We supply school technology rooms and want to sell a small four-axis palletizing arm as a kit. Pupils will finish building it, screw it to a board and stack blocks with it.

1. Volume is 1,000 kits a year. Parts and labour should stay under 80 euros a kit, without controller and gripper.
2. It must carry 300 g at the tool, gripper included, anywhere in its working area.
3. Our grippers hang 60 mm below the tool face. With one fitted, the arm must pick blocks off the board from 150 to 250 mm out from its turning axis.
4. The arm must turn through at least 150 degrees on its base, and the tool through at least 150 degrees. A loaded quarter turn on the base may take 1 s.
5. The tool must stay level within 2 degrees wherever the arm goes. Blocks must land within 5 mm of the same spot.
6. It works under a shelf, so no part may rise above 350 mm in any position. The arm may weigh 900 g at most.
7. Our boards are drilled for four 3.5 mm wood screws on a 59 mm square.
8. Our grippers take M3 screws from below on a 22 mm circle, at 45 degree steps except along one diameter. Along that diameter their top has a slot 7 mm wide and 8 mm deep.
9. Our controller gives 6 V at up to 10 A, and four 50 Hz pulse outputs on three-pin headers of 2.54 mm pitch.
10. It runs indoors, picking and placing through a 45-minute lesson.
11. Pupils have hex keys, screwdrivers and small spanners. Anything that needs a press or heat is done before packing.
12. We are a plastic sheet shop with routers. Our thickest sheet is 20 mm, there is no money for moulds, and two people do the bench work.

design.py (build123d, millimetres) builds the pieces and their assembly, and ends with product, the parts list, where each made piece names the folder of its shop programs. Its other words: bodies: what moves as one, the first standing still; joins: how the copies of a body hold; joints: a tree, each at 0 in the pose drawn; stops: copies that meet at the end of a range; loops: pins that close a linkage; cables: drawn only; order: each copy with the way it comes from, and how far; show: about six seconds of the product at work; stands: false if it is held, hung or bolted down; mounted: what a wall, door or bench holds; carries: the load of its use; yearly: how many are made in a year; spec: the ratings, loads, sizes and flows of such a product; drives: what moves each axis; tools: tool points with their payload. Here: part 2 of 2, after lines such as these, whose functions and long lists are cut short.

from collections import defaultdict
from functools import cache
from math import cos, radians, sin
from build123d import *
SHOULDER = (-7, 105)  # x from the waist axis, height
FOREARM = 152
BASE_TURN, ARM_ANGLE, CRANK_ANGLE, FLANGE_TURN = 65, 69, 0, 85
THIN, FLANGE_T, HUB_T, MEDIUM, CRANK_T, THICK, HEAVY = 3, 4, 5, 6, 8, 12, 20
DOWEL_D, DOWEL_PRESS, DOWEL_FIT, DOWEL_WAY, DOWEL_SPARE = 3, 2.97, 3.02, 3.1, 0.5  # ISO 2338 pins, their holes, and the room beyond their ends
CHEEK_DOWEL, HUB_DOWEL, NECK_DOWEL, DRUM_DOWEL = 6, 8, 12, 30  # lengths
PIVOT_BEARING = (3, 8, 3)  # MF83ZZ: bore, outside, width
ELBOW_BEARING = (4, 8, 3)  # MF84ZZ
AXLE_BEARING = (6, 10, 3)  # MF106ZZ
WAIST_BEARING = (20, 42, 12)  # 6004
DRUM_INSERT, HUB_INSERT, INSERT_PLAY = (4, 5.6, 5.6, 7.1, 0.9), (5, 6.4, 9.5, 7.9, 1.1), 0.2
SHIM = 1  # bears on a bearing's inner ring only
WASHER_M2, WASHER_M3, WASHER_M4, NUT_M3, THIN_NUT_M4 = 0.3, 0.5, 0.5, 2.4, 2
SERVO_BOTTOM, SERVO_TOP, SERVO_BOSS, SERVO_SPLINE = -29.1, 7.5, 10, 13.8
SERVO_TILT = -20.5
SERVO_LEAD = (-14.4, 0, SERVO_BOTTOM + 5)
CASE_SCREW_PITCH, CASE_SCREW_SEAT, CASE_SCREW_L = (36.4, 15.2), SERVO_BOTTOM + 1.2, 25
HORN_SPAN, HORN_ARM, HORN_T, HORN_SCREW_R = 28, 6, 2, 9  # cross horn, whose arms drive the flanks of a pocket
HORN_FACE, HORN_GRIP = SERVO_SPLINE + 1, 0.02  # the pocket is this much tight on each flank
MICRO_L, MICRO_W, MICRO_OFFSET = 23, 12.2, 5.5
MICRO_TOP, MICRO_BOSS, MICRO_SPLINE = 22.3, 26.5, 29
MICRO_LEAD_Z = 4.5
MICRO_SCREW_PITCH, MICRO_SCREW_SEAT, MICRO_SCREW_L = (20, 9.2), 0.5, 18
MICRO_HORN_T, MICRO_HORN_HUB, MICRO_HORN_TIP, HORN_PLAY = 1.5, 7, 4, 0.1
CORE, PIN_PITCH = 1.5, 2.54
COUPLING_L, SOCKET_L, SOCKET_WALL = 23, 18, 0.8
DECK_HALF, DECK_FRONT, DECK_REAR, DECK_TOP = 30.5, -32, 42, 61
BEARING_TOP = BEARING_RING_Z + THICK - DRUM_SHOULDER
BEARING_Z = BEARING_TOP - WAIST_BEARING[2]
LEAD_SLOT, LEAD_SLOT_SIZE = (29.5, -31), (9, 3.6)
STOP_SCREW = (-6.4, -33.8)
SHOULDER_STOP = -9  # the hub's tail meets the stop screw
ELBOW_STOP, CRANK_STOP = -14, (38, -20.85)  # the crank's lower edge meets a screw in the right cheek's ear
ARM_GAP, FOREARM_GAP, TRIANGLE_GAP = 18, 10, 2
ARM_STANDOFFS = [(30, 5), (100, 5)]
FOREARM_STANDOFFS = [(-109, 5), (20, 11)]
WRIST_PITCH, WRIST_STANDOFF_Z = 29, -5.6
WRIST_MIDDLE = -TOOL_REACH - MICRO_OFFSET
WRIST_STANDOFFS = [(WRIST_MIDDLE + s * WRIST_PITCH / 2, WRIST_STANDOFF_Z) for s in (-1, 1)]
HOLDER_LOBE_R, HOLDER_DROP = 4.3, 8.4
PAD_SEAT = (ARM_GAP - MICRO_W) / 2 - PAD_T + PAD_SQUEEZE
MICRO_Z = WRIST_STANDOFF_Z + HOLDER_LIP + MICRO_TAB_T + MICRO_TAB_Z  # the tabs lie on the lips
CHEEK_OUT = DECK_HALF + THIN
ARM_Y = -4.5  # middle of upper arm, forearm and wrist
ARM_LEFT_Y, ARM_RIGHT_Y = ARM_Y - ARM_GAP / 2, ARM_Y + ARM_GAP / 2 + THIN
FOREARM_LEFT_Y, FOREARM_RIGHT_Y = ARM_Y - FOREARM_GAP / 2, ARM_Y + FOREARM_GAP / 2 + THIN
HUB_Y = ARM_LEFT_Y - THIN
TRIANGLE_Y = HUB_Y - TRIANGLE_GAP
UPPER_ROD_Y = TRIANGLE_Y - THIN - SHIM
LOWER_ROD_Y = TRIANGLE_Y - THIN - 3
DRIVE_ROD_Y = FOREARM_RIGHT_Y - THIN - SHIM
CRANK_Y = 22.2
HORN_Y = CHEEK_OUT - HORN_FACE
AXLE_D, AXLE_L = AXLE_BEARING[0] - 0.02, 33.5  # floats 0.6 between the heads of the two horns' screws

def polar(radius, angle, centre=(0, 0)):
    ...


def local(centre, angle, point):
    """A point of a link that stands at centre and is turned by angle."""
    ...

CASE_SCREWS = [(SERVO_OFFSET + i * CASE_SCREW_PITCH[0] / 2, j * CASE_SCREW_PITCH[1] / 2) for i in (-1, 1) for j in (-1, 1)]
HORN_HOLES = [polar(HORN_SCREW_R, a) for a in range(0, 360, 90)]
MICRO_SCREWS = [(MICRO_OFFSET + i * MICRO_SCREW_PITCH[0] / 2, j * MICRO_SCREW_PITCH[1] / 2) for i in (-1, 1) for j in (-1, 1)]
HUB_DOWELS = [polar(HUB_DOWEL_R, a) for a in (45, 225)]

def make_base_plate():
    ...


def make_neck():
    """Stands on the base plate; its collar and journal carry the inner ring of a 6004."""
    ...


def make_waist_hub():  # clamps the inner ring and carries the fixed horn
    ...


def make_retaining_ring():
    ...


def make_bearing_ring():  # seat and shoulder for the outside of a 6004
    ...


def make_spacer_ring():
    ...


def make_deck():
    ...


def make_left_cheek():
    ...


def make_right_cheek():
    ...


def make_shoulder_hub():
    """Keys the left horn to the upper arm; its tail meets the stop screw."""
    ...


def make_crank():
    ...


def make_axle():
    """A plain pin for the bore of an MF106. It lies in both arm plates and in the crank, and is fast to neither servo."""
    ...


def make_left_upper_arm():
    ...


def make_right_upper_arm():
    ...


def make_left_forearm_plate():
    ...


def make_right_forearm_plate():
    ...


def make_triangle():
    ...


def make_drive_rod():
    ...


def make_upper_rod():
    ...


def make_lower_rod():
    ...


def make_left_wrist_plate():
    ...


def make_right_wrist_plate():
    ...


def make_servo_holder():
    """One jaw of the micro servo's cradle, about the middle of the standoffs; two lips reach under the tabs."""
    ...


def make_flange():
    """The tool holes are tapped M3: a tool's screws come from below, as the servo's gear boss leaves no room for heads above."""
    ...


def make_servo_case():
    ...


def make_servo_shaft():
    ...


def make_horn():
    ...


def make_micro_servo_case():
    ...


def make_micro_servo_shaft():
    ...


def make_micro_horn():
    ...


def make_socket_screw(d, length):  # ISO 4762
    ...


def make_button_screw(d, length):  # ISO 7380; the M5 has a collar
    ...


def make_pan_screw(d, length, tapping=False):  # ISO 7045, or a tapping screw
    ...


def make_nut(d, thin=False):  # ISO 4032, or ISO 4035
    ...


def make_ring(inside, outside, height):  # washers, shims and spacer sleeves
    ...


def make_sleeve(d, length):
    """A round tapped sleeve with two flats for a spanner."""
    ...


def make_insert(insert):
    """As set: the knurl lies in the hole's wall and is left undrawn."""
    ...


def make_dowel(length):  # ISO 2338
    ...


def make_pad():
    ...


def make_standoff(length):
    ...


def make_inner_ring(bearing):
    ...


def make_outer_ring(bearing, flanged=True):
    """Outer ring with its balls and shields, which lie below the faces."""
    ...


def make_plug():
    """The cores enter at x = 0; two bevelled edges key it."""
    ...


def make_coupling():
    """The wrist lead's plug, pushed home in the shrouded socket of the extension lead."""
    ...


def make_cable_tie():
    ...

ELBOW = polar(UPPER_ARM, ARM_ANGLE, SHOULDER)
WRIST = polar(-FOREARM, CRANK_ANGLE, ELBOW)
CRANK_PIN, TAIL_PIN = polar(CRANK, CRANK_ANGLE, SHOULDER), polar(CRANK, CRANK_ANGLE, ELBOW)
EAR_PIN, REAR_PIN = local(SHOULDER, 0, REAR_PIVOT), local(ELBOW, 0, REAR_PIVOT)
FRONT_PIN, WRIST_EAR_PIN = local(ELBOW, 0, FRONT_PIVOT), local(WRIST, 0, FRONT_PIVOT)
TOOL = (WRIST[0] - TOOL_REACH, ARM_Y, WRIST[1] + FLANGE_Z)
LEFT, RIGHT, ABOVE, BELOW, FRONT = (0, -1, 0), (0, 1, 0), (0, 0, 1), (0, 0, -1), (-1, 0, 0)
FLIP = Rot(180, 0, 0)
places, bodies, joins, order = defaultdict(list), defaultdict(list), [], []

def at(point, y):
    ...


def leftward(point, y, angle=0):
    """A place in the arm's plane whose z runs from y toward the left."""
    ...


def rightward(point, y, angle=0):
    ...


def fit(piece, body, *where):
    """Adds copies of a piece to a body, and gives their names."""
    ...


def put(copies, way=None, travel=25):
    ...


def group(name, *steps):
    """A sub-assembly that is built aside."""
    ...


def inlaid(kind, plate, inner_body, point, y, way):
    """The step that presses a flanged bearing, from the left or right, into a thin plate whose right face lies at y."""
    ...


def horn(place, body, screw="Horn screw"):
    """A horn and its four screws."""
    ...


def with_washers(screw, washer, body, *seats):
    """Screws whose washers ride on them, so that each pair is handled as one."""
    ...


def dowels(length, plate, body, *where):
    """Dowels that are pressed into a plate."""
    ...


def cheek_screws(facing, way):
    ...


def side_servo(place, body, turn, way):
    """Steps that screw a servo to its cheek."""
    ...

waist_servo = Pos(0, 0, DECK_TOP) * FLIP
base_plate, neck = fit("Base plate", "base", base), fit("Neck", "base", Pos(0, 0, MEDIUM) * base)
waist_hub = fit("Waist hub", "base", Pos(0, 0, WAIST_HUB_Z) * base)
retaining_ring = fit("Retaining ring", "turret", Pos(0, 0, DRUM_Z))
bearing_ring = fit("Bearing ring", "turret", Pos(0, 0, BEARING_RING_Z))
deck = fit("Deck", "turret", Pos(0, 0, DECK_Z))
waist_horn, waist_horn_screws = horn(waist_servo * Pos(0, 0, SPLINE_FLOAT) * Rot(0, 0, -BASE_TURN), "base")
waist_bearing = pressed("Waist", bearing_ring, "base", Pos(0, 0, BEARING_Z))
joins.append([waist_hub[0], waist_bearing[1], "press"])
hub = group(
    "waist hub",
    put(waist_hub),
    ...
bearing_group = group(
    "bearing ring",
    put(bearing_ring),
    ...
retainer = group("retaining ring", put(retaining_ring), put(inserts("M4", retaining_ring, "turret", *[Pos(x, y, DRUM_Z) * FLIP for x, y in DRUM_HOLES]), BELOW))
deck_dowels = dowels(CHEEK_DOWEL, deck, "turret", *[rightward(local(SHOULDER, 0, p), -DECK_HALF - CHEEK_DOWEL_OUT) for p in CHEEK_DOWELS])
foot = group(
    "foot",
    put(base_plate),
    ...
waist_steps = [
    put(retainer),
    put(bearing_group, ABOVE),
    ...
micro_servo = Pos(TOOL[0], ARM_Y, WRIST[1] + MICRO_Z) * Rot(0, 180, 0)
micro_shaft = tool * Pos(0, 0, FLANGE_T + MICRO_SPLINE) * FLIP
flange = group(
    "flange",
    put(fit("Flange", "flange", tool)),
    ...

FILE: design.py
micro_unit = group(
    "micro servo",
    put(fit("Micro servo case", "wrist", micro_servo) + fit("Micro servo shaft", "flange", micro_shaft)),
    put(fit("Micro case screw", "wrist", *[micro_servo * Pos(x, y, MICRO_SCREW_SEAT) * FLIP for x, y in MICRO_SCREWS]), ABOVE),
)
wrist_posts = [local(WRIST, 0, p) for p in WRIST_STANDOFFS]
cradle = local(WRIST, 0, (WRIST_MIDDLE, WRIST_STANDOFF_Z))
holders = []
for side, place, way in (("left", leftward(cradle, ARM_LEFT_Y) * Rot(0, 180, 0), RIGHT), ("right", leftward(cradle, ARM_RIGHT_Y - THIN), LEFT)):
    holder, pad = fit("Servo holder", "wrist", place), fit("Servo pad", "wrist", place * Pos(0, -HOLDER_DROP / 2, PAD_SEAT))
    joins.append([pad[0], holder[0], "glue"])
    holders.append(group(f"{side} holder", put(holder), put(pad, way)))
left_wrist = fit("Left wrist plate", "wrist", leftward(WRIST, ARM_LEFT_Y))
right_wrist = fit("Right wrist plate", "wrist", leftward(WRIST, ARM_RIGHT_Y))
right_wrist_side = group("right wrist plate", put(right_wrist), inlaid("Pivot", right_wrist, "forearm", WRIST, ARM_RIGHT_Y, LEFT))
left_wrist_side = group(
    "left wrist plate",
    put(left_wrist),
    inlaid("Pivot", left_wrist, "forearm", WRIST, ARM_LEFT_Y, RIGHT),
    inlaid("Pivot", left_wrist, "upper rod", WRIST_EAR_PIN, ARM_LEFT_Y, RIGHT),
    put(fit("Pivot screw M3x16", "upper rod", rightward(WRIST_EAR_PIN, ARM_LEFT_Y)), RIGHT),
    put(fit("Sleeve M3x6", "upper rod", rightward(WRIST_EAR_PIN, UPPER_ROD_Y)), LEFT),
    put(holders[0], RIGHT),
    put(fit("Standoff 18", "wrist", *[rightward(p, ARM_LEFT_Y) for p in wrist_posts]), RIGHT),
    put(with_washers("Pan screw M3x8", "Washer M3", "wrist", *[leftward(p, ARM_LEFT_Y - THIN) for p in wrist_posts]), LEFT),
)

# --- forearm. The arm is stacked from left to right: each pivot's screw stands first, every shim drops over it,
# and a tapped sleeve makes it fast in the left plates before the right ones go on.
forearm_posts = [local(ELBOW, CRANK_ANGLE, p) for p in FOREARM_STANDOFFS]
forearm_sides = []
for name, y, way in (("Left forearm plate", FOREARM_LEFT_Y, RIGHT), ("Right forearm plate", FOREARM_RIGHT_Y, LEFT)):
    plate = fit(name, "forearm", leftward(ELBOW, y, CRANK_ANGLE))
    forearm_sides.append(group(name.lower(), put(plate), inlaid("Elbow", plate, "upper arm", ELBOW, y, way), inlaid("Pivot", plate, "drive rod", TAIL_PIN, y, way)))
left_forearm = group(
    "left forearm",
    put(left_wrist_side),
    put(fit("Pivot screw M3x28", "forearm", leftward(WRIST, ARM_LEFT_Y - THIN)), LEFT, 35),
    put(fit("Shim M3x1", "forearm", rightward(WRIST, ARM_LEFT_Y)), RIGHT, 30),
    put(forearm_sides[0], RIGHT, 30),
    put(fit("Sleeve M3x10", "forearm", rightward(WRIST, FOREARM_LEFT_Y)), RIGHT),
    put(fit("Standoff 10", "forearm", *[rightward(p, FOREARM_LEFT_Y) for p in forearm_posts]), RIGHT),
    put(fit("Screw M3x6", "forearm", *[leftward(p, FOREARM_LEFT_Y - THIN) for p in forearm_posts]), LEFT),
    put(fit("Pivot screw M3x20", "drive rod", leftward(TAIL_PIN, FOREARM_LEFT_Y - THIN)), LEFT),
    put(fit("Sleeve M3x6", "drive rod", rightward(TAIL_PIN, FOREARM_LEFT_Y)), RIGHT),
)
drive_rod = fit("Drive rod", "drive rod", leftward(CRANK_PIN, DRIVE_ROD_Y, ARM_ANGLE))
right_forearm_steps = [
    put(group("drive rod", put(drive_rod), inlaid("Elbow", drive_rod, "crank", CRANK_PIN, DRIVE_ROD_Y, RIGHT)), RIGHT),
    put(fit("Shim M3x1", "drive rod", rightward(TAIL_PIN, DRIVE_ROD_Y)), RIGHT),
    put(forearm_sides[1], RIGHT),
    put(fit("Screw M3x6", "forearm", *[rightward(p, FOREARM_RIGHT_Y) for p in forearm_posts]), RIGHT),
    put(fit("Nut M3", "drive rod", rightward(TAIL_PIN, FOREARM_RIGHT_Y)), RIGHT),
    put(micro_unit, RIGHT),
    put(holders[1], RIGHT),
    put(fit("Shim M3x1", "forearm", rightward(WRIST, FOREARM_RIGHT_Y)), RIGHT),
    put(right_wrist_side, RIGHT),
    put(with_washers("Pan screw M3x8", "Washer M3", "wrist", *[rightward(p, ARM_RIGHT_Y) for p in wrist_posts]), RIGHT),
    put(fit("Nut M3", "forearm", rightward(WRIST, ARM_RIGHT_Y)), RIGHT),
]

# --- triangle with both levelling rods
triangle = fit("Triangle", "triangle", leftward(ELBOW, TRIANGLE_Y))
lower_rod = fit("Lower rod", "lower rod", leftward(EAR_PIN, LOWER_ROD_Y, ARM_ANGLE))
lower_rod_group = group("lower rod", put(lower_rod), inlaid("Pivot", lower_rod, "turret", EAR_PIN, LOWER_ROD_Y, RIGHT))
levelling = group(
    "levelling",
    put(triangle),
    inlaid("Elbow", triangle, "upper arm", ELBOW, TRIANGLE_Y, LEFT),
    inlaid("Pivot", triangle, "upper rod", FRONT_PIN, TRIANGLE_Y, RIGHT),
    inlaid("Pivot", triangle, "lower rod", REAR_PIN, TRIANGLE_Y, RIGHT),
    put(fit("Pivot screw M3x10", "upper rod", rightward(FRONT_PIN, TRIANGLE_Y)), RIGHT),
    put(fit("Shim M3x1", "upper rod", rightward(FRONT_PIN, UPPER_ROD_Y)), LEFT),
    put(fit("Upper rod", "upper rod", leftward(WRIST_EAR_PIN, UPPER_ROD_Y, CRANK_ANGLE)), LEFT),
    put(fit("Nut M3", "upper rod", leftward(FRONT_PIN, UPPER_ROD_Y - THIN)), LEFT),
    put(fit("Pivot screw M3x12", "lower rod", rightward(REAR_PIN, TRIANGLE_Y)), RIGHT),
    put(fit("Sleeve M3x3", "lower rod", rightward(REAR_PIN, LOWER_ROD_Y)), LEFT),
    put(lower_rod_group, LEFT),
    put(fit("Nut M3", "lower rod", leftward(REAR_PIN, LOWER_ROD_Y - THIN)), LEFT),
)

# --- left cheek with the shoulder servo, the stop screw and the ear's pin
shoulder_servo = rightward(SHOULDER, -CHEEK_OUT, SERVO_TILT)
stop = local(SHOULDER, 0, STOP_SCREW)
left_side = group(
    "left cheek",
    put(fit("Left cheek", "turret", leftward(SHOULDER, -DECK_HALF))),
    *side_servo(shoulder_servo, "upper arm", SERVO_TILT - ARM_ANGLE, LEFT),
    put(with_washers("Screw M3x20", "Washer M3", "turret", leftward(stop, -CHEEK_OUT)), LEFT),
    put(fit("Nut M3", "turret", rightward(stop, -DECK_HALF)), RIGHT),
    put(with_washers("Pivot screw M3x12", "Washer M3", "turret", leftward(EAR_PIN, -CHEEK_OUT)), LEFT),
    put(fit("Sleeve M3x3", "turret", rightward(EAR_PIN, -DECK_HALF)), RIGHT),
)

# --- upper arm, and the whole arm on the left cheek
arm_posts = [local(SHOULDER, ARM_ANGLE, p) for p in ARM_STANDOFFS]
horn_bolts = [local(SHOULDER, ARM_ANGLE, p) for p in HORN_HOLES]
shoulder_horn, shoulder_horn_screws = horn(rightward(SHOULDER, -CHEEK_OUT, ARM_ANGLE), "upper arm", "Horn bolt")
shoulder_hub = fit("Shoulder hub", "upper arm", leftward(SHOULDER, HUB_Y, ARM_ANGLE))
hub_dowels = dowels(HUB_DOWEL, shoulder_hub, "upper arm", *[leftward(local(SHOULDER, ARM_ANGLE, p), ARM_LEFT_Y) for p in HUB_DOWELS])
left_arm = fit("Left upper arm", "upper arm", leftward(SHOULDER, ARM_LEFT_Y, ARM_ANGLE))
right_arm = fit("Right upper arm", "upper arm", leftward(SHOULDER, ARM_RIGHT_Y, ARM_ANGLE))
right_arm_side = group("right upper arm", put(right_arm), inlaid("Axle", right_arm, "crank", SHOULDER, ARM_RIGHT_Y, LEFT))
left_arm_side = group(
    "left upper arm",
    put(left_arm),
    inlaid("Axle", left_arm, "crank", SHOULDER, ARM_LEFT_Y, RIGHT),
    put(group("shoulder hub", put(shoulder_hub), put(hub_dowels, LEFT), put(shoulder_horn, LEFT)), LEFT),
    put(shoulder_horn_screws, LEFT),
    put(fit("Washer M2", "upper arm", *[rightward(p, ARM_LEFT_Y) for p in horn_bolts]), RIGHT),
    put(fit("Nut M2", "upper arm", *[rightward(p, ARM_LEFT_Y + WASHER_M2) for p in horn_bolts]), RIGHT),
    put(fit("Standoff 18", "upper arm", *[rightward(p, ARM_LEFT_Y) for p in arm_posts]), RIGHT),
    put(fit("Screw M3x8", "upper arm", *[leftward(p, HUB_Y) for p in arm_posts]), LEFT),
)
arm = group(
    "arm",
    put(fit("Pivot screw M4x35", "upper arm", leftward(ELBOW, TRIANGLE_Y - THIN - TRIANGLE_GAP))),
    put(fit("Sleeve M4x2", "upper arm", leftward(ELBOW, TRIANGLE_Y - THIN)), RIGHT, 45),
    put(levelling, RIGHT, 45),
    put(fit("Sleeve M4x2", "upper arm", leftward(ELBOW, HUB_Y)), RIGHT, 45),
    put(left_arm_side, RIGHT, 45),
    put(fit("Shim M4x1", "upper arm", rightward(ELBOW, ARM_LEFT_Y)), RIGHT, 30),
    put(left_forearm, RIGHT, 45),
    put(fit("Sleeve M4x10", "upper arm", rightward(ELBOW, FOREARM_LEFT_Y)), RIGHT),
    put(fit("Nut M3", "upper rod", leftward(WRIST_EAR_PIN, UPPER_ROD_Y - THIN)), LEFT),
    put(left_side, LEFT),
    put(fit("Horn centre screw", "upper arm", shoulder_servo * Pos(0, 0, HORN_FACE)), RIGHT, 40),
    put(fit("Nut M3", "turret", rightward(EAR_PIN, LOWER_ROD_Y)), RIGHT, 35),
    *right_forearm_steps,
    put(fit("Shim M4x1", "upper arm", rightward(ELBOW, FOREARM_RIGHT_Y)), RIGHT),
    put(right_arm_side, RIGHT),
    put(fit("Screw M3x8", "upper arm", *[rightward(p, ARM_RIGHT_Y) for p in arm_posts]), RIGHT),
    put(fit("Washer M4", "upper arm", rightward(ELBOW, ARM_RIGHT_Y)), RIGHT),
    put(fit("Nut M4", "upper arm", rightward(ELBOW, ARM_RIGHT_Y + WASHER_M4)), RIGHT),
    put(flange, BELOW),
    put(fit("Micro horn screw", "flange", micro_shaft * Pos(0, 0, MICRO_SPLINE + MICRO_HORN_T)), BELOW),
)

# --- right cheek with the elbow servo, the crank, its pin and the axle.
# The pin is clamped in the crank and its bearing sits in the rod's eye, where it takes the rod's force with no leverage
elbow_servo = leftward(SHOULDER, CHEEK_OUT, SERVO_TILT)
crank_stop = local(SHOULDER, 0, CRANK_STOP)
crank_face = CRANK_Y - CRANK_T
crank_horn, crank_horn_screws = horn(leftward(SHOULDER, CHEEK_OUT, CRANK_ANGLE), "crank")
crank_group = group(
    "crank",
    put(fit("Crank", "crank", leftward(SHOULDER, CRANK_Y, CRANK_ANGLE))),
    put(crank_horn, RIGHT),
    put(crank_horn_screws, RIGHT),
    put(with_washers("Pivot screw M4x30", "Washer M4", "crank", rightward(CRANK_PIN, CRANK_Y)), RIGHT, 40),
    put(fit("Washer M4", "crank", leftward(CRANK_PIN, crank_face)), LEFT, 30),
    put(fit("Nut M4", "crank", leftward(CRANK_PIN, crank_face - WASHER_M4)), LEFT, 30),
    put(fit("Thin nut M4", "crank", rightward(CRANK_PIN, DRIVE_ROD_Y + SHIM)), LEFT),
    put(fit("Shim M4x1", "crank", rightward(CRANK_PIN, DRIVE_ROD_Y)), LEFT),
)
right_side = group(
    "right cheek",
    put(fit("Right cheek", "turret", leftward(SHOULDER, CHEEK_OUT))),
    *side_servo(elbow_servo, "crank", CRANK_ANGLE - SERVO_TILT, RIGHT),
    put(with_washers("Screw M3x20", "Washer M3", "turret", rightward(crank_stop, CHEEK_OUT)), RIGHT),
    put(fit("Nut M3", "turret", leftward(crank_stop, DECK_HALF)), LEFT),
    put(crank_group, LEFT),
    put(fit("Horn centre screw", "crank", elbow_servo * Pos(0, 0, HORN_FACE)), LEFT),
    put(fit("Axle", "crank", leftward(SHOULDER, AXLE_L / 2)), LEFT),
)

# The left cheek sits on its dowels. The axle leads the right side in and centres it, so that both servos lie in line when its screws go in.
order += [
    *waist_steps,
    # Here the base plate is screwed to its board, before there is an arm to tip
    put(arm, LEFT, 60),
    cheek_screws(leftward, LEFT),
    put(right_side, RIGHT, 60),
    cheek_screws(rightward, RIGHT),
    put(fit("Shim M4x1", "crank", leftward(CRANK_PIN, DRIVE_ROD_Y - THIN)), LEFT, 35),
    put(fit("Thin nut M4", "crank", leftward(CRANK_PIN, DRIVE_ROD_Y - THIN - SHIM)), LEFT, 35),
]

# --- leads
# One rail, 6 V at 10 A, from a switching supply through a 10 A stop switch, which cuts all four drives, to the servo shield.
# Supply, switch, fuses and shield stand apart from the arm with its controller, and are left out.
# Each lead has ground (brown), 6 V (red) and pulse (orange), and ends in a 3 A plug for the shield:
#   waist servo     0.5 A running,        2.5 A starting or stalled, slow fuse 1.6 A, pin 9    round the right of its case
#   shoulder servo  1.0 A holding 0.3 kg, 2.5 A starting or stalled, slow fuse 1.6 A, pin 10   through the slot of the left cheek
#   elbow servo     1.0 A holding 0.3 kg, 2.5 A starting or stalled, slow fuse 1.6 A, pin 11   through the slot of the right cheek
#   flange servo    0.2 A running,        0.7 A starting or stalled, slow fuse 0.4 A, pin 6    inside forearm and upper arm, then by an extension lead
# Driver and potentiometer are inside each servo; there is no brake or limit switch.
# The flange servo's lead slides freely in both arms, and its wave and bight give the 25 mm that shoulder and elbow take up.
# The plugs are stowed beside the waist servo. At work they are drawn out behind, to the shield at the base plate's tail:
# the tied run is 145 long, and spans 90 with the waist at either end.
SERVO_CORES, EXTENSION_CORES = ("#5a2a1e", "#d0281e", "#f07a22"), ("#202020", "#b0202a", "#e8e8e8")
ACROSS, UPRIGHT = Vector(0, 1, 0), Vector(0, 0, 1)
BUNDLE = [(52.5, -5, 61), (57.5, -6, 52), (67.5, -6, 52), (76.5, -5, 63), (72, -3, 75), (57, 6, 77), (40, 18, 77), (15, 20, 77)]  # all four leads, tied
PLUGS, PLUG_TILT = [(-17, 11.5, 74), (-16, 15.5, 74), (-20, 19.5, 77), (-19, 23.5, 77)], 15
cables = []


def spot(body, place, across=ACROSS, way=None, pitch=CORE):
    """A point of a lead: its cores lie side by side along across, pitch apart."""
    return body, Vector(place), Vector(across), way and Vector(way), pitch


def course(points):
    """Gives each point of a lead its direction, and turns across square to it without a twist."""
    out = []
    for k, (body, place, across, way, pitch) in enumerate(points):
        way = (way or (place - points[k - 1][1]).normalized() + (points[k + 1][1] - place).normalized()).normalized()
        across = (across - way * way.dot(across)).normalized()
        out.append((body, place, -across if out and across.dot(out[-1][2]) < 0 else across, way, pitch))
    return out


def flat_lead(cores, *points):
    for k, colour in enumerate(cores):
        through = [[body, place + across * pitch * (k - 1), way] for body, place, across, way, pitch in course(points)]
        cables.append({"d": CORE, "finish": f"{colour} plastic", "through": through})


def at_plug(body, place, x=0):
    frame = Plane(place)
    return spot(body, frame.from_local_coords((x, 0, 0)), frame.y_dir, frame.x_dir, PIN_PITCH)


bundle = course([spot("turret", BUNDLE[0], way=(0.33, 0, -1)), *[spot("turret", p) for p in BUNDLE[1:-1]], spot("turret", BUNDLE[-1], way=FRONT)])
plug_places = [Pos(p) * Rot(0, 180 - PLUG_TILT, 0) * Rot(90, 0, 0) for p in PLUGS]


def to_plug(layer):
    """A lead's run in the tied loop behind the turret, and forward to its plug."""
    run = [spot(body, place + across.cross(way) * CORE * (layer - 1.5), across, way) for body, place, across, way, _ in bundle]
    return *run, at_plug("turret", plug_places[layer])


def side_lead(place, side, last):
    """From the front of a side servo, back under its case and in through the cheek."""
    frame, slot = Plane(place), local(SHOULDER, 0, LEAD_SLOT)
    return (
        spot("turret", frame.from_local_coords(SERVO_LEAD), frame.y_dir * side, -frame.x_dir),
        spot("turret", (-30.5, side * 48, 106.5), (0, -side * 0.7, 1), (-0.1, -side, -0.9)),
        spot("turret", (-19, side * 41.5, 94.5), (0, -side, 0)),
        spot("turret", (4, side * 42, 82), (0, -side, 0)),
        spot("turret", at(slot, side * (DECK_HALF + THIN / 2)), (1, 0, 0), (0.35, -side, 0)),
        spot("turret", last, (1, side, 0)),
    )


def on_forearm(x, z):
    return spot("forearm", at(local(ELBOW, CRANK_ANGLE, (x, z)), ARM_Y))


def on_upper_arm(u, w):
    return spot("upper arm", at(local(SHOULDER, ARM_ANGLE, (u, w)), ARM_Y))


coupling = leftward(local(SHOULDER, ARM_ANGLE, (79, -2)), ARM_Y, ARM_ANGLE + 180) * Rot(90, 0, 0)
flat_lead(SERVO_CORES, *side_lead(shoulder_servo, -1, (42, -16, 69)), *to_plug(0))
flat_lead(
    SERVO_CORES,
    spot("turret", (waist_servo * Pos(SERVO_LEAD)).position, way=FRONT),
    spot("turret", (-22.5, 5, 77)),
    spot("turret", (-19, 14, 66), (0, 1, 1)),
    spot("turret", (2, 14, 65), UPRIGHT),
    spot("turret", (30, 14, 67), (0, 1, 1)),
    spot("turret", (45, 3, 69)),
    *to_plug(1),
)
flat_lead(SERVO_CORES, *side_lead(elbow_servo, 1, (44, 11, 72)), *to_plug(2))
flat_lead(
    SERVO_CORES,
    spot("wrist", (micro_servo * Pos(MICRO_OFFSET - MICRO_L / 2, 0, MICRO_LEAD_Z)).position, -ACROSS, (1, 0, -0.2)),
    *[on_forearm(x, z) for x, z in ((8 - FOREARM, 5), (-111, 10.5), (-96, 5), (-80, 11), (-67, 16), (-52, 4), (-32, 0), (-16, -2))],
    *[on_upper_arm(u, w) for u, w in ((124, -3), (100, -3.5))],
    at_plug("upper arm", coupling),
)
flat_lead(
    EXTENSION_CORES,
    at_plug("upper arm", coupling, COUPLING_L),
    *[on_upper_arm(u, w) for u, w in ((40, -1.5), (22, -5))],
    *[spot("turret", p) for p in ((12, -8, 104), (13, -12.6, 88), (14.5, -12.6, 74), (23.5, -12.6, 68.5), (32.5, -12.6, 76), (41.5, -11.5, 81), (49.5, -8, 74.5))],
    *to_plug(3),
)
ties = [Plane(place, x_dir=across.cross(way), z_dir=way).location for _, place, across, way, _ in (bundle[1], bundle[3], bundle[5])]
order += [
    put(fit("Lead coupling", "upper arm", coupling), at(polar(1, ARM_ANGLE + 90), 0), 40),
    put(fit("Servo plug", "turret", *plug_places), FRONT),
    {"put": fit("Cable tie", "turret", *ties), "in_place": "tied"},
]

if __name__ == "__main__":
    assembly = Compound(children=[
        *[p * make_base_plate() for p in places["Base plate"]],  # Base plate
        *[p * make_neck() for p in places["Neck"]],  # Neck
        *[p * make_waist_hub() for p in places["Waist hub"]],  # Waist hub
        *[p * make_retaining_ring() for p in places["Retaining ring"]],  # Retaining ring
        *[p * make_bearing_ring() for p in places["Bearing ring"]],  # Bearing ring
        *[p * make_spacer_ring() for p in places["Spacer ring"]],  # Spacer ring
        *[p * make_deck() for p in places["Deck"]],  # Deck
        *[p * make_left_cheek() for p in places["Left cheek"]],  # Left cheek
        *[p * make_right_cheek() for p in places["Right cheek"]],  # Right cheek
        *[p * make_shoulder_hub() for p in places["Shoulder hub"]],  # Shoulder hub
        *[p * make_crank() for p in places["Crank"]],  # Crank
        *[p * make_axle() for p in places["Axle"]],  # Axle
        *[p * make_left_upper_arm() for p in places["Left upper arm"]],  # Left upper arm
        *[p * make_right_upper_arm() for p in places["Right upper arm"]],  # Right upper arm
        *[p * make_left_forearm_plate() for p in places["Left forearm plate"]],  # Left forearm plate
        *[p * make_right_forearm_plate() for p in places["Right forearm plate"]],  # Right forearm plate
        *[p * make_triangle() for p in places["Triangle"]],  # Triangle
        *[p * make_drive_rod() for p in places["Drive rod"]],  # Drive rod
        *[p * make_lower_rod() for p in places["Lower rod"]],  # Lower rod
        *[p * make_upper_rod() for p in places["Upper rod"]],  # Upper rod
        *[p * make_left_wrist_plate() for p in places["Left wrist plate"]],  # Left wrist plate
        *[p * make_right_wrist_plate() for p in places["Right wrist plate"]],  # Right wrist plate
        *[p * make_servo_holder() for p in places["Servo holder"]],  # Servo holder
        *[p * make_flange() for p in places["Flange"]],  # Flange
        *[p * make_servo_case() for p in places["Servo case"]],  # Servo case
        *[p * make_servo_shaft() for p in places["Servo shaft"]],  # Servo shaft
        *[p * make_pan_screw(1.6, CASE_SCREW_L) for p in places["Servo case screw"]],  # Servo case screw
        *[p * make_horn() for p in places["Horn"]],  # Horn
        *[p * make_button_screw(3, 6) for p in places["Horn centre screw"]],  # Horn centre screw
        *[p * make_pan_screw(2.2, 6.5, True) for p in places["Horn screw"]],  # Horn screw
        *[p * make_pan_screw(2, 10) for p in places["Horn bolt"]],  # Horn bolt
        *[p * make_micro_servo_case() for p in places["Micro servo case"]],  # Micro servo case
        *[p * make_micro_servo_shaft() for p in places["Micro servo shaft"]],  # Micro servo shaft
        *[p * make_pan_screw(1, MICRO_SCREW_L) for p in places["Micro case screw"]],  # Micro case screw
        *[p * make_micro_horn() for p in places["Micro horn"]],  # Micro horn
        *[p * make_pan_screw(2, 6, True) for p in places["Micro horn screw"]],  # Micro horn screw
        *[p * make_pad() for p in places["Servo pad"]],  # Servo pad
        *[p * make_inner_ring(WAIST_BEARING) for p in places["Waist bearing inner"]],  # Waist bearing inner
        *[p * make_outer_ring(WAIST_BEARING, flanged=False) for p in places["Waist bearing outer"]],  # Waist bearing outer
        *[p * make_inner_ring(AXLE_BEARING) for p in places["Axle bearing inner"]],  # Axle bearing inner
        *[p * make_outer_ring(AXLE_BEARING) for p in places["Axle bearing outer"]],  # Axle bearing outer
        *[p * make_inner_ring(ELBOW_BEARING) for p in places["Elbow bearing inner"]],  # Elbow bearing inner
        *[p * make_outer_ring(ELBOW_BEARING) for p in places["Elbow bearing outer"]],  # Elbow bearing outer
        *[p * make_inner_ring(PIVOT_BEARING) for p in places["Pivot bearing inner"]],  # Pivot bearing inner
        *[p * make_outer_ring(PIVOT_BEARING) for p in places["Pivot bearing outer"]],  # Pivot bearing outer
        *[p * make_plug() for p in places["Servo plug"]],  # Servo plug
        *[p * make_coupling() for p in places["Lead coupling"]],  # Lead coupling
        *[p * make_cable_tie() for p in places["Cable tie"]],  # Cable tie
        *[p * make_standoff(ARM_GAP) for p in places["Standoff 18"]],  # Standoff 18
        *[p * make_standoff(FOREARM_GAP) for p in places["Standoff 10"]],  # Standoff 10
        *[p * make_sleeve(3, 3) for p in places["Sleeve M3x3"]],  # Sleeve M3x3
        *[p * make_sleeve(3, 6) for p in places["Sleeve M3x6"]],  # Sleeve M3x6
        *[p * make_sleeve(3, FOREARM_GAP) for p in places["Sleeve M3x10"]],  # Sleeve M3x10
        *[p * make_sleeve(4, FOREARM_GAP) for p in places["Sleeve M4x10"]],  # Sleeve M4x10
        *[p * make_ring(4.2, 6, TRIANGLE_GAP) for p in places["Sleeve M4x2"]],  # Sleeve M4x2
        *[p * make_ring(3.1, 6, SHIM) for p in places["Shim M3x1"]],  # Shim M3x1
        *[p * make_ring(4.1, 6, SHIM) for p in places["Shim M4x1"]],  # Shim M4x1
        *[p * make_insert(DRUM_INSERT) for p in places["Insert M4"]],  # Insert M4
        *[p * make_insert(HUB_INSERT) for p in places["Insert M5"]],  # Insert M5
        *[p * make_dowel(CHEEK_DOWEL) for p in places["Dowel 3x6"]],  # Dowel 3x6
        *[p * make_dowel(HUB_DOWEL) for p in places["Dowel 3x8"]],  # Dowel 3x8

        *[p * make_dowel(NECK_DOWEL) for p in places["Dowel 3x12"]],  # Dowel 3x12
        *[p * make_dowel(DRUM_DOWEL) for p in places["Dowel 3x30"]],  # Dowel 3x30
        *[p * make_ring(2.2, 5, WASHER_M2) for p in places["Washer M2"]],  # Washer M2
        *[p * make_ring(2.7, 6, WASHER_M3) for p in places["Washer M2.5"]],  # Washer M2.5
        *[p * make_ring(3.2, 7, WASHER_M3) for p in places["Washer M3"]],  # Washer M3
        *[p * make_ring(4.3, 8, WASHER_M4) for p in places["Washer M4"]],  # Washer M4
        *[p * make_nut(2) for p in places["Nut M2"]],  # Nut M2
        *[p * make_nut(2.5) for p in places["Nut M2.5"]],  # Nut M2.5
        *[p * make_nut(3) for p in places["Nut M3"]],  # Nut M3
        *[p * make_nut(4) for p in places["Nut M4"]],  # Nut M4
        *[p * make_nut(4, thin=True) for p in places["Thin nut M4"]],  # Thin nut M4
        *[p * make_pan_screw(2.5, 10) for p in places["Pan screw M2.5x10"]],  # Pan screw M2.5x10
        *[p * make_pan_screw(3, 8) for p in places["Pan screw M3x8"]],  # Pan screw M3x8
        *[p * make_socket_screw(3, 6) for p in places["Screw M3x6"]],  # Screw M3x6
        *[p * make_socket_screw(3, 8) for p in places["Screw M3x8"]],  # Screw M3x8
        *[p * make_socket_screw(3, 10) for p in places["Screw M3x10"]],  # Screw M3x10
        *[p * make_socket_screw(3, 20) for p in places["Screw M3x20"]],  # Screw M3x20
        *[p * make_button_screw(5, 40) for p in places["Neck screw"]],  # Neck screw
        *[p * make_socket_screw(3, 10) for p in places["Pivot screw M3x10"]],  # Pivot screw M3x10
        *[p * make_socket_screw(3, 12) for p in places["Pivot screw M3x12"]],  # Pivot screw M3x12
        *[p * make_socket_screw(3, 16) for p in places["Pivot screw M3x16"]],  # Pivot screw M3x16
        *[p * make_socket_screw(3, 20) for p in places["Pivot screw M3x20"]],  # Pivot screw M3x20
        *[p * make_socket_screw(3, 28) for p in places["Pivot screw M3x28"]],  # Pivot screw M3x28
        *[p * make_socket_screw(4, 30) for p in places["Pivot screw M4x30"]],  # Pivot screw M4x30
        *[p * make_socket_screw(4, 35) for p in places["Pivot screw M4x35"]],  # Pivot screw M4x35
        *[p * make_socket_screw(4, 12) for p in places["Black screw M4x12"]],  # Black screw M4x12
        *[p * make_socket_screw(4, 45) for p in places["Black screw M4x45"]],  # Black screw M4x45
    ])

GREY, PALE, WHITE = "#b7bbb7 plastic", "#c9cbc6 plastic", "#dedfdb plastic"
SERVO = "standard hobby servo MG946R, 180 degrees, 13 kgf cm at 6 V, 2.5 A stalled"
MICRO_SERVO = "micro hobby servo SG90, 4.8 to 6 V, 1.6 kgf cm"
STALL, MICRO_STALL = 1.27, 0.16  # N m, on the 6 V rail
SPEED, MICRO_SPEED = 350, 460  # degrees a second, unloaded
PATCH = "threaded to the head, with a nylon locking patch"
PIVOT_SCREWS = [(3, 0.5, n) for n in (10, 12, 16, 20, 28)] + [(4, 0.7, n) for n in (30, 35)]
TAPPED_SLEEVES = [(3, 0.5, 3, "nickel"), (3, 0.5, 6, "nickel"), (3, 0.5, FOREARM_GAP, "brass"), (4, 0.7, FOREARM_GAP, "brass")]
PITCH_AXIS = (0, -1, 0)


def routed(finish, *names):
    return {name: {"folder": name.lower().replace(" ", "_"), "material": "PVC", "finish": finish} for name in names}


def tapped(d, pitch, start, end):
    return {"male": False, "d": d, "pitch": pitch, "from": start, "to": end}


def stud(d, pitch, length):
    return {"male": True, "d": d, "pitch": pitch, "from": (0, 0, 0), "to": (0, 0, -length)}


def bearing_rings(kind, name, grams):
    return {f"{kind} bearing {ring}": {"bought": name, "material": "bearing steel 100Cr6", "finish": "chrome", "grams": round(grams * share, 2)} for ring, share in (("inner", 0.3), ("outer", 0.7))}


def hinge(name, on, moves, point, y, **more):
    return {"name": name, "type": "hinge", "on": on, "moves": moves, "at": at(point, y), "axis": PITCH_AXIS, **more}


product = {
    "name": "Four-axis desktop palletizer arm",
    "yearly": 1000,
    "pieces": {
        **routed(PALE, "Base plate", "Neck", "Waist hub", "Retaining ring", "Bearing ring", "Spacer ring", "Deck"),
        **routed(WHITE, "Flange"),
        **routed(GREY, "Left cheek", "Right cheek", "Shoulder hub", "Crank", "Left upper arm", "Right upper arm", "Triangle"),
        **routed(GREY, "Left forearm plate", "Right forearm plate"),
        **routed(GREY, "Drive rod", "Lower rod", "Upper rod", "Left wrist plate", "Right wrist plate", "Servo holder"),
        "Axle": {"folder": "axle", "material": "stainless steel 303", "finish": "stainless steel"},
        "Servo case": {"bought": SERVO, "material": "ABS", "finish": "black plastic", "grams": 52, "threads": [tapped(1.6, 0.35, (x, y, CASE_SCREW_SEAT), (x, y, CASE_SCREW_SEAT + CASE_SCREW_L + 1)) for x, y in CASE_SCREWS]},
        "Servo shaft": {"bought": SERVO, "material": "brass C360", "finish": "brass", "grams": 2, "threads": [tapped(3, 0.5, (0, 0, SERVO_SPLINE), (0, 0, SERVO_SPLINE - 6.5))]},
        "Servo case screw": {"bought": "long case screw, supplied fitted in the standard case", "material": "mild steel S235", "finish": "zinc steel", "threads": [stud(1.6, 0.35, CASE_SCREW_L)]},
        "Horn": {"bought": f"cross servo horn {HORN_SPAN} mm, 25 teeth", "material": "PA6-GF30", "finish": "black plastic", "grams": 1.2},
        "Horn centre screw": {"bought": f"button head screw M3 x 6, {PATCH}", "material": "bolt steel 23MnB4", "finish": "blackened steel", "threads": [stud(3, 0.5, 6)]},
        "Neck screw": {"bought": f"collared button head screw M5 x 40, {PATCH}", "material": "bolt steel 23MnB4", "finish": "zinc steel", "threads": [stud(5, 0.8, 40)]},
        "Horn screw": {"bought": "TAPPING 2.2x6.5"},
        "Horn bolt": {"bought": f"pan head screw M2 x 10, {PATCH}", "material": "bolt steel 23MnB4", "finish": "zinc steel", "threads": [stud(2, 0.4, 10)]},
        "Micro servo case": {"bought": MICRO_SERVO, "material": "PC", "finish": "#1c3aa8 plastic", "grams": 8.1, "threads": [tapped(1, 0.25, (x, y, MICRO_SCREW_SEAT), (x, y, MICRO_SCREW_SEAT + MICRO_SCREW_L + 1)) for x, y in MICRO_SCREWS]},
        "Micro case screw": {"bought": "long case screw, supplied fitted in the micro case", "material": "mild steel S235", "finish": "zinc steel", "threads": [stud(1, 0.25, MICRO_SCREW_L)]},
        "Micro servo shaft": {"bought": MICRO_SERVO, "material": "acetal (POM)", "finish": "white plastic", "grams": 0.4},
        "Micro horn": {"bought": "two-armed micro servo horn 32 mm, 20 teeth", "material": "PA6", "finish": "white plastic", "grams": 0.3},
        "Micro horn screw": {"bought": "TAPPING 2x6"},
        "Servo pad": {"bought": "self-adhesive foam pad 16 x 5 x 1.5", "material": "foam", "finish": "black rubber"},
        "Servo plug": {"bought": "three-pin plug, 2.54 pitch, 3 A, crimped on its lead", "material": "PA6", "finish": "black plastic"},
        "Lead coupling": {"bought": "three-pin plug mated in the socket of an extension lead, 2.54 pitch, 3 A", "material": "PA6", "finish": "black plastic"},
        "Cable tie": {"bought": "cable tie 2.5 mm", "material": "PA6", "finish": "white plastic"},
        **bearing_rings("Waist", "BEARING 6004", 69),
        **bearing_rings("Axle", "flanged ball bearing MF106ZZ 6x10x3", 0.8),
        **bearing_rings("Elbow", "flanged ball bearing MF84ZZ 4x8x3", 0.6),
        **bearing_rings("Pivot", "flanged ball bearing MF83ZZ 3x8x3", 0.8),
        **{f"Standoff {n}": {"bought": f"brass hexagon standoff M3 x {n}, tapped through", "material": "brass C360", "finish": "brass", "threads": [tapped(3, 0.5, (0, 0, 0), (0, 0, n))]} for n in (ARM_GAP, FOREARM_GAP)},
        **{f"Sleeve M{d}x{n}": {"bought": f"round brass standoff M{d} x {n}, tapped through, with two milled flats {d + 1} apart", "material": "brass C360", "finish": finish, "threads": [tapped(d, pitch, (0, 0, 0), (0, 0, n))]} for d, pitch, n, finish in TAPPED_SLEEVES},
        "Sleeve M4x2": {"bought": "spacer sleeve M4x2", "material": "aluminium 6061-T6", "finish": "aluminium"},
        **{f"Shim {size}": {"bought": f"bearing shim {size}, 6 across", "material": "stainless steel 304", "finish": "stainless steel"} for size in ("M3x1", "M4x1")},
        **{f"Washer {size}": {"bought": f"ISO7089 {size}"} for size in ("M2", "M2.5", "M3")},
        **{f"Insert M{d}": {"bought": f"headed brass heat-set insert M{d} x {n}, knurled {hole + 0.7:.1f} for a {hole} hole", "material": "brass C360", "finish": "brass", "threads": [tapped(d, pitch, (0, 0, 0), (0, 0, -n))]} for (d, hole, n, *_), pitch in ((DRUM_INSERT, 0.7), (HUB_INSERT, 0.8))},
        **{f"Dowel {DOWEL_D}x{n}": {"bought": f"ISO2338 {DOWEL_D}x{n}"} for n in (CHEEK_DOWEL, HUB_DOWEL, NECK_DOWEL, DRUM_DOWEL)},
        "Washer M4": {"bought": "small washer ISO 7092 for M4, 4.3x8x0.5", "material": "mild steel S235", "finish": "zinc steel"},
        **{f"Nut {size}": {"bought": f"ISO4032 {size}"} for size in ("M2", "M2.5", "M3", "M4")},
        "Thin nut M4": {"bought": "ISO4035 M4"},
        **{f"Pan screw {size}": {"bought": f"ISO7045 {size}", "finish": "zinc steel"} for size in ("M2.5x10", "M3x8")},
        **{f"Screw {size}": {"bought": f"ISO4762 {size}", "finish": "zinc steel"} for size in ("M3x6", "M3x8", "M3x10", "M3x20")},
        **{f"Pivot screw M{d}x{n}": {"bought": f"socket cap screw M{d} x {n}, class 10.9, {PATCH}", "material": "bolt steel 23MnB4", "finish": "zinc steel", "threads": [stud(d, pitch, n)]} for d, pitch, n in PIVOT_SCREWS},
        **{f"Black screw {size}": {"bought": f"ISO4762 {size}", "finish": "blackened steel"} for size in ("M4x12", "M4x45")},
    },
    "bodies": dict(bodies),
    "joins": joins,
    "joints": [
        {"name": "waist", "type": "hinge", "on": "base", "moves": "turret", "at": (0, 0, (BEARING_Z + BEARING_TOP) / 2), "axis": ABOVE, "range": [BASE_TURN - 90, BASE_TURN + 90]},
        # The limits of shoulder and elbow depend on each other: the controller keeps crank and upper arm 40 to 140 degrees apart,
        # clear of both flat positions, so the shoulder leans forward before the forearm dips far. The drive rod then carries
        # 16 N at most with the rated load, and 39 N at stall. One range each
        hinge("shoulder", "turret", "upper arm", SHOULDER, HUB_Y, range=[SHOULDER_STOP, 82]),
        hinge("elbow", "turret", "crank", SHOULDER, HORN_Y, range=[ELBOW_STOP, 80], after={"shoulder": 55}),
        hinge("forearm pivot", "upper arm", "forearm", ELBOW, ARM_Y),
        hinge("crank pin", "crank", "drive rod", CRANK_PIN, DRIVE_ROD_Y - THIN / 2),
        hinge("triangle pivot", "upper arm", "triangle", ELBOW, TRIANGLE_Y - THIN / 2),
        hinge("ear pin", "turret", "lower rod", EAR_PIN, LOWER_ROD_Y - THIN / 2),
        hinge("wrist pivot", "forearm", "wrist", WRIST, ARM_Y),
        hinge("front pin", "triangle", "upper rod", FRONT_PIN, TRIANGLE_Y - THIN / 2),
        {"name": "flange", "type": "hinge", "on": "wrist", "moves": "flange", "at": (*TOOL[:2], WRIST[1] + MICRO_Z - MICRO_BOSS), "axis": ABOVE, "range": [-90, 90]},
    ],
    "stops": [
        {"joint": "shoulder", "at": SHOULDER_STOP, "between": ["Shoulder hub-1", "Screw M3x20-1"]},
        {"joint": "elbow", "at": ELBOW_STOP, "between": ["Crank-1", "Screw M3x20-2"]},
    ],
    "loops": [
        {"between": ["drive rod", "forearm"], "at": at(TAIL_PIN, DRIVE_ROD_Y - THIN / 2), "axis": PITCH_AXIS},
        {"between": ["lower rod", "triangle"], "at": at(REAR_PIN, TRIANGLE_Y - THIN / 2), "axis": PITCH_AXIS},
        {"between": ["upper rod", "wrist"], "at": at(WRIST_EAR_PIN, ARM_LEFT_Y - THIN / 2), "axis": PITCH_AXIS},
    ],
    # Hobby servos have no continuous rating: half of stall serves for picking and placing, but heats them if held for minutes
    "drives": [
        *[{"joint": joint, "by": [f"Servo case-{k}", f"Servo shaft-{k}"], "rated": STALL / 2, "peak": STALL, "speed": SPEED, "brake": False} for k, joint in enumerate(("waist", "shoulder", "elbow"), 1)],
        {"joint": "flange", "by": ["Micro servo case-1", "Micro servo shaft-1"], "rated": MICRO_STALL / 2, "peak": MICRO_STALL, "speed": MICRO_SPEED, "brake": False},
    ],
    "tools": [{"on": "Flange-1", "at": TOOL, "payload_kg": 0.3}],  # asks 0.52 N m of the elbow with the forearm level, and of the shoulder leaning fully forward
    "carries": [{"on": ["Flange-1"], "newtons": 3}],
    "cables": cables,
    "order": order,
    "show": [
        {"move": {"shoulder": 70, "elbow": 65}, "seconds": 1.2},
        {"move": {"shoulder": 25, "elbow": 10}, "seconds": 0.9},
        {"move": {"waist": 120, "flange": -90}, "seconds": 1.3},
        {"move": {"shoulder": 75, "elbow": 50}, "seconds": 1},
        {"move": {"shoulder": 25, "elbow": 10}, "seconds": 0.8},
        {"move": {"waist": 0, "shoulder": 0, "elbow": 0, "flange": 0}, "seconds": 1.3},
    ],
    "spec": {"grams": 660, "volts": 6, "watts": 50},
    "stands": False,
    "mounted": ["Base plate-1"],  # by its four corner holes; reaching out with a payload it tips unless it is screwed down
}
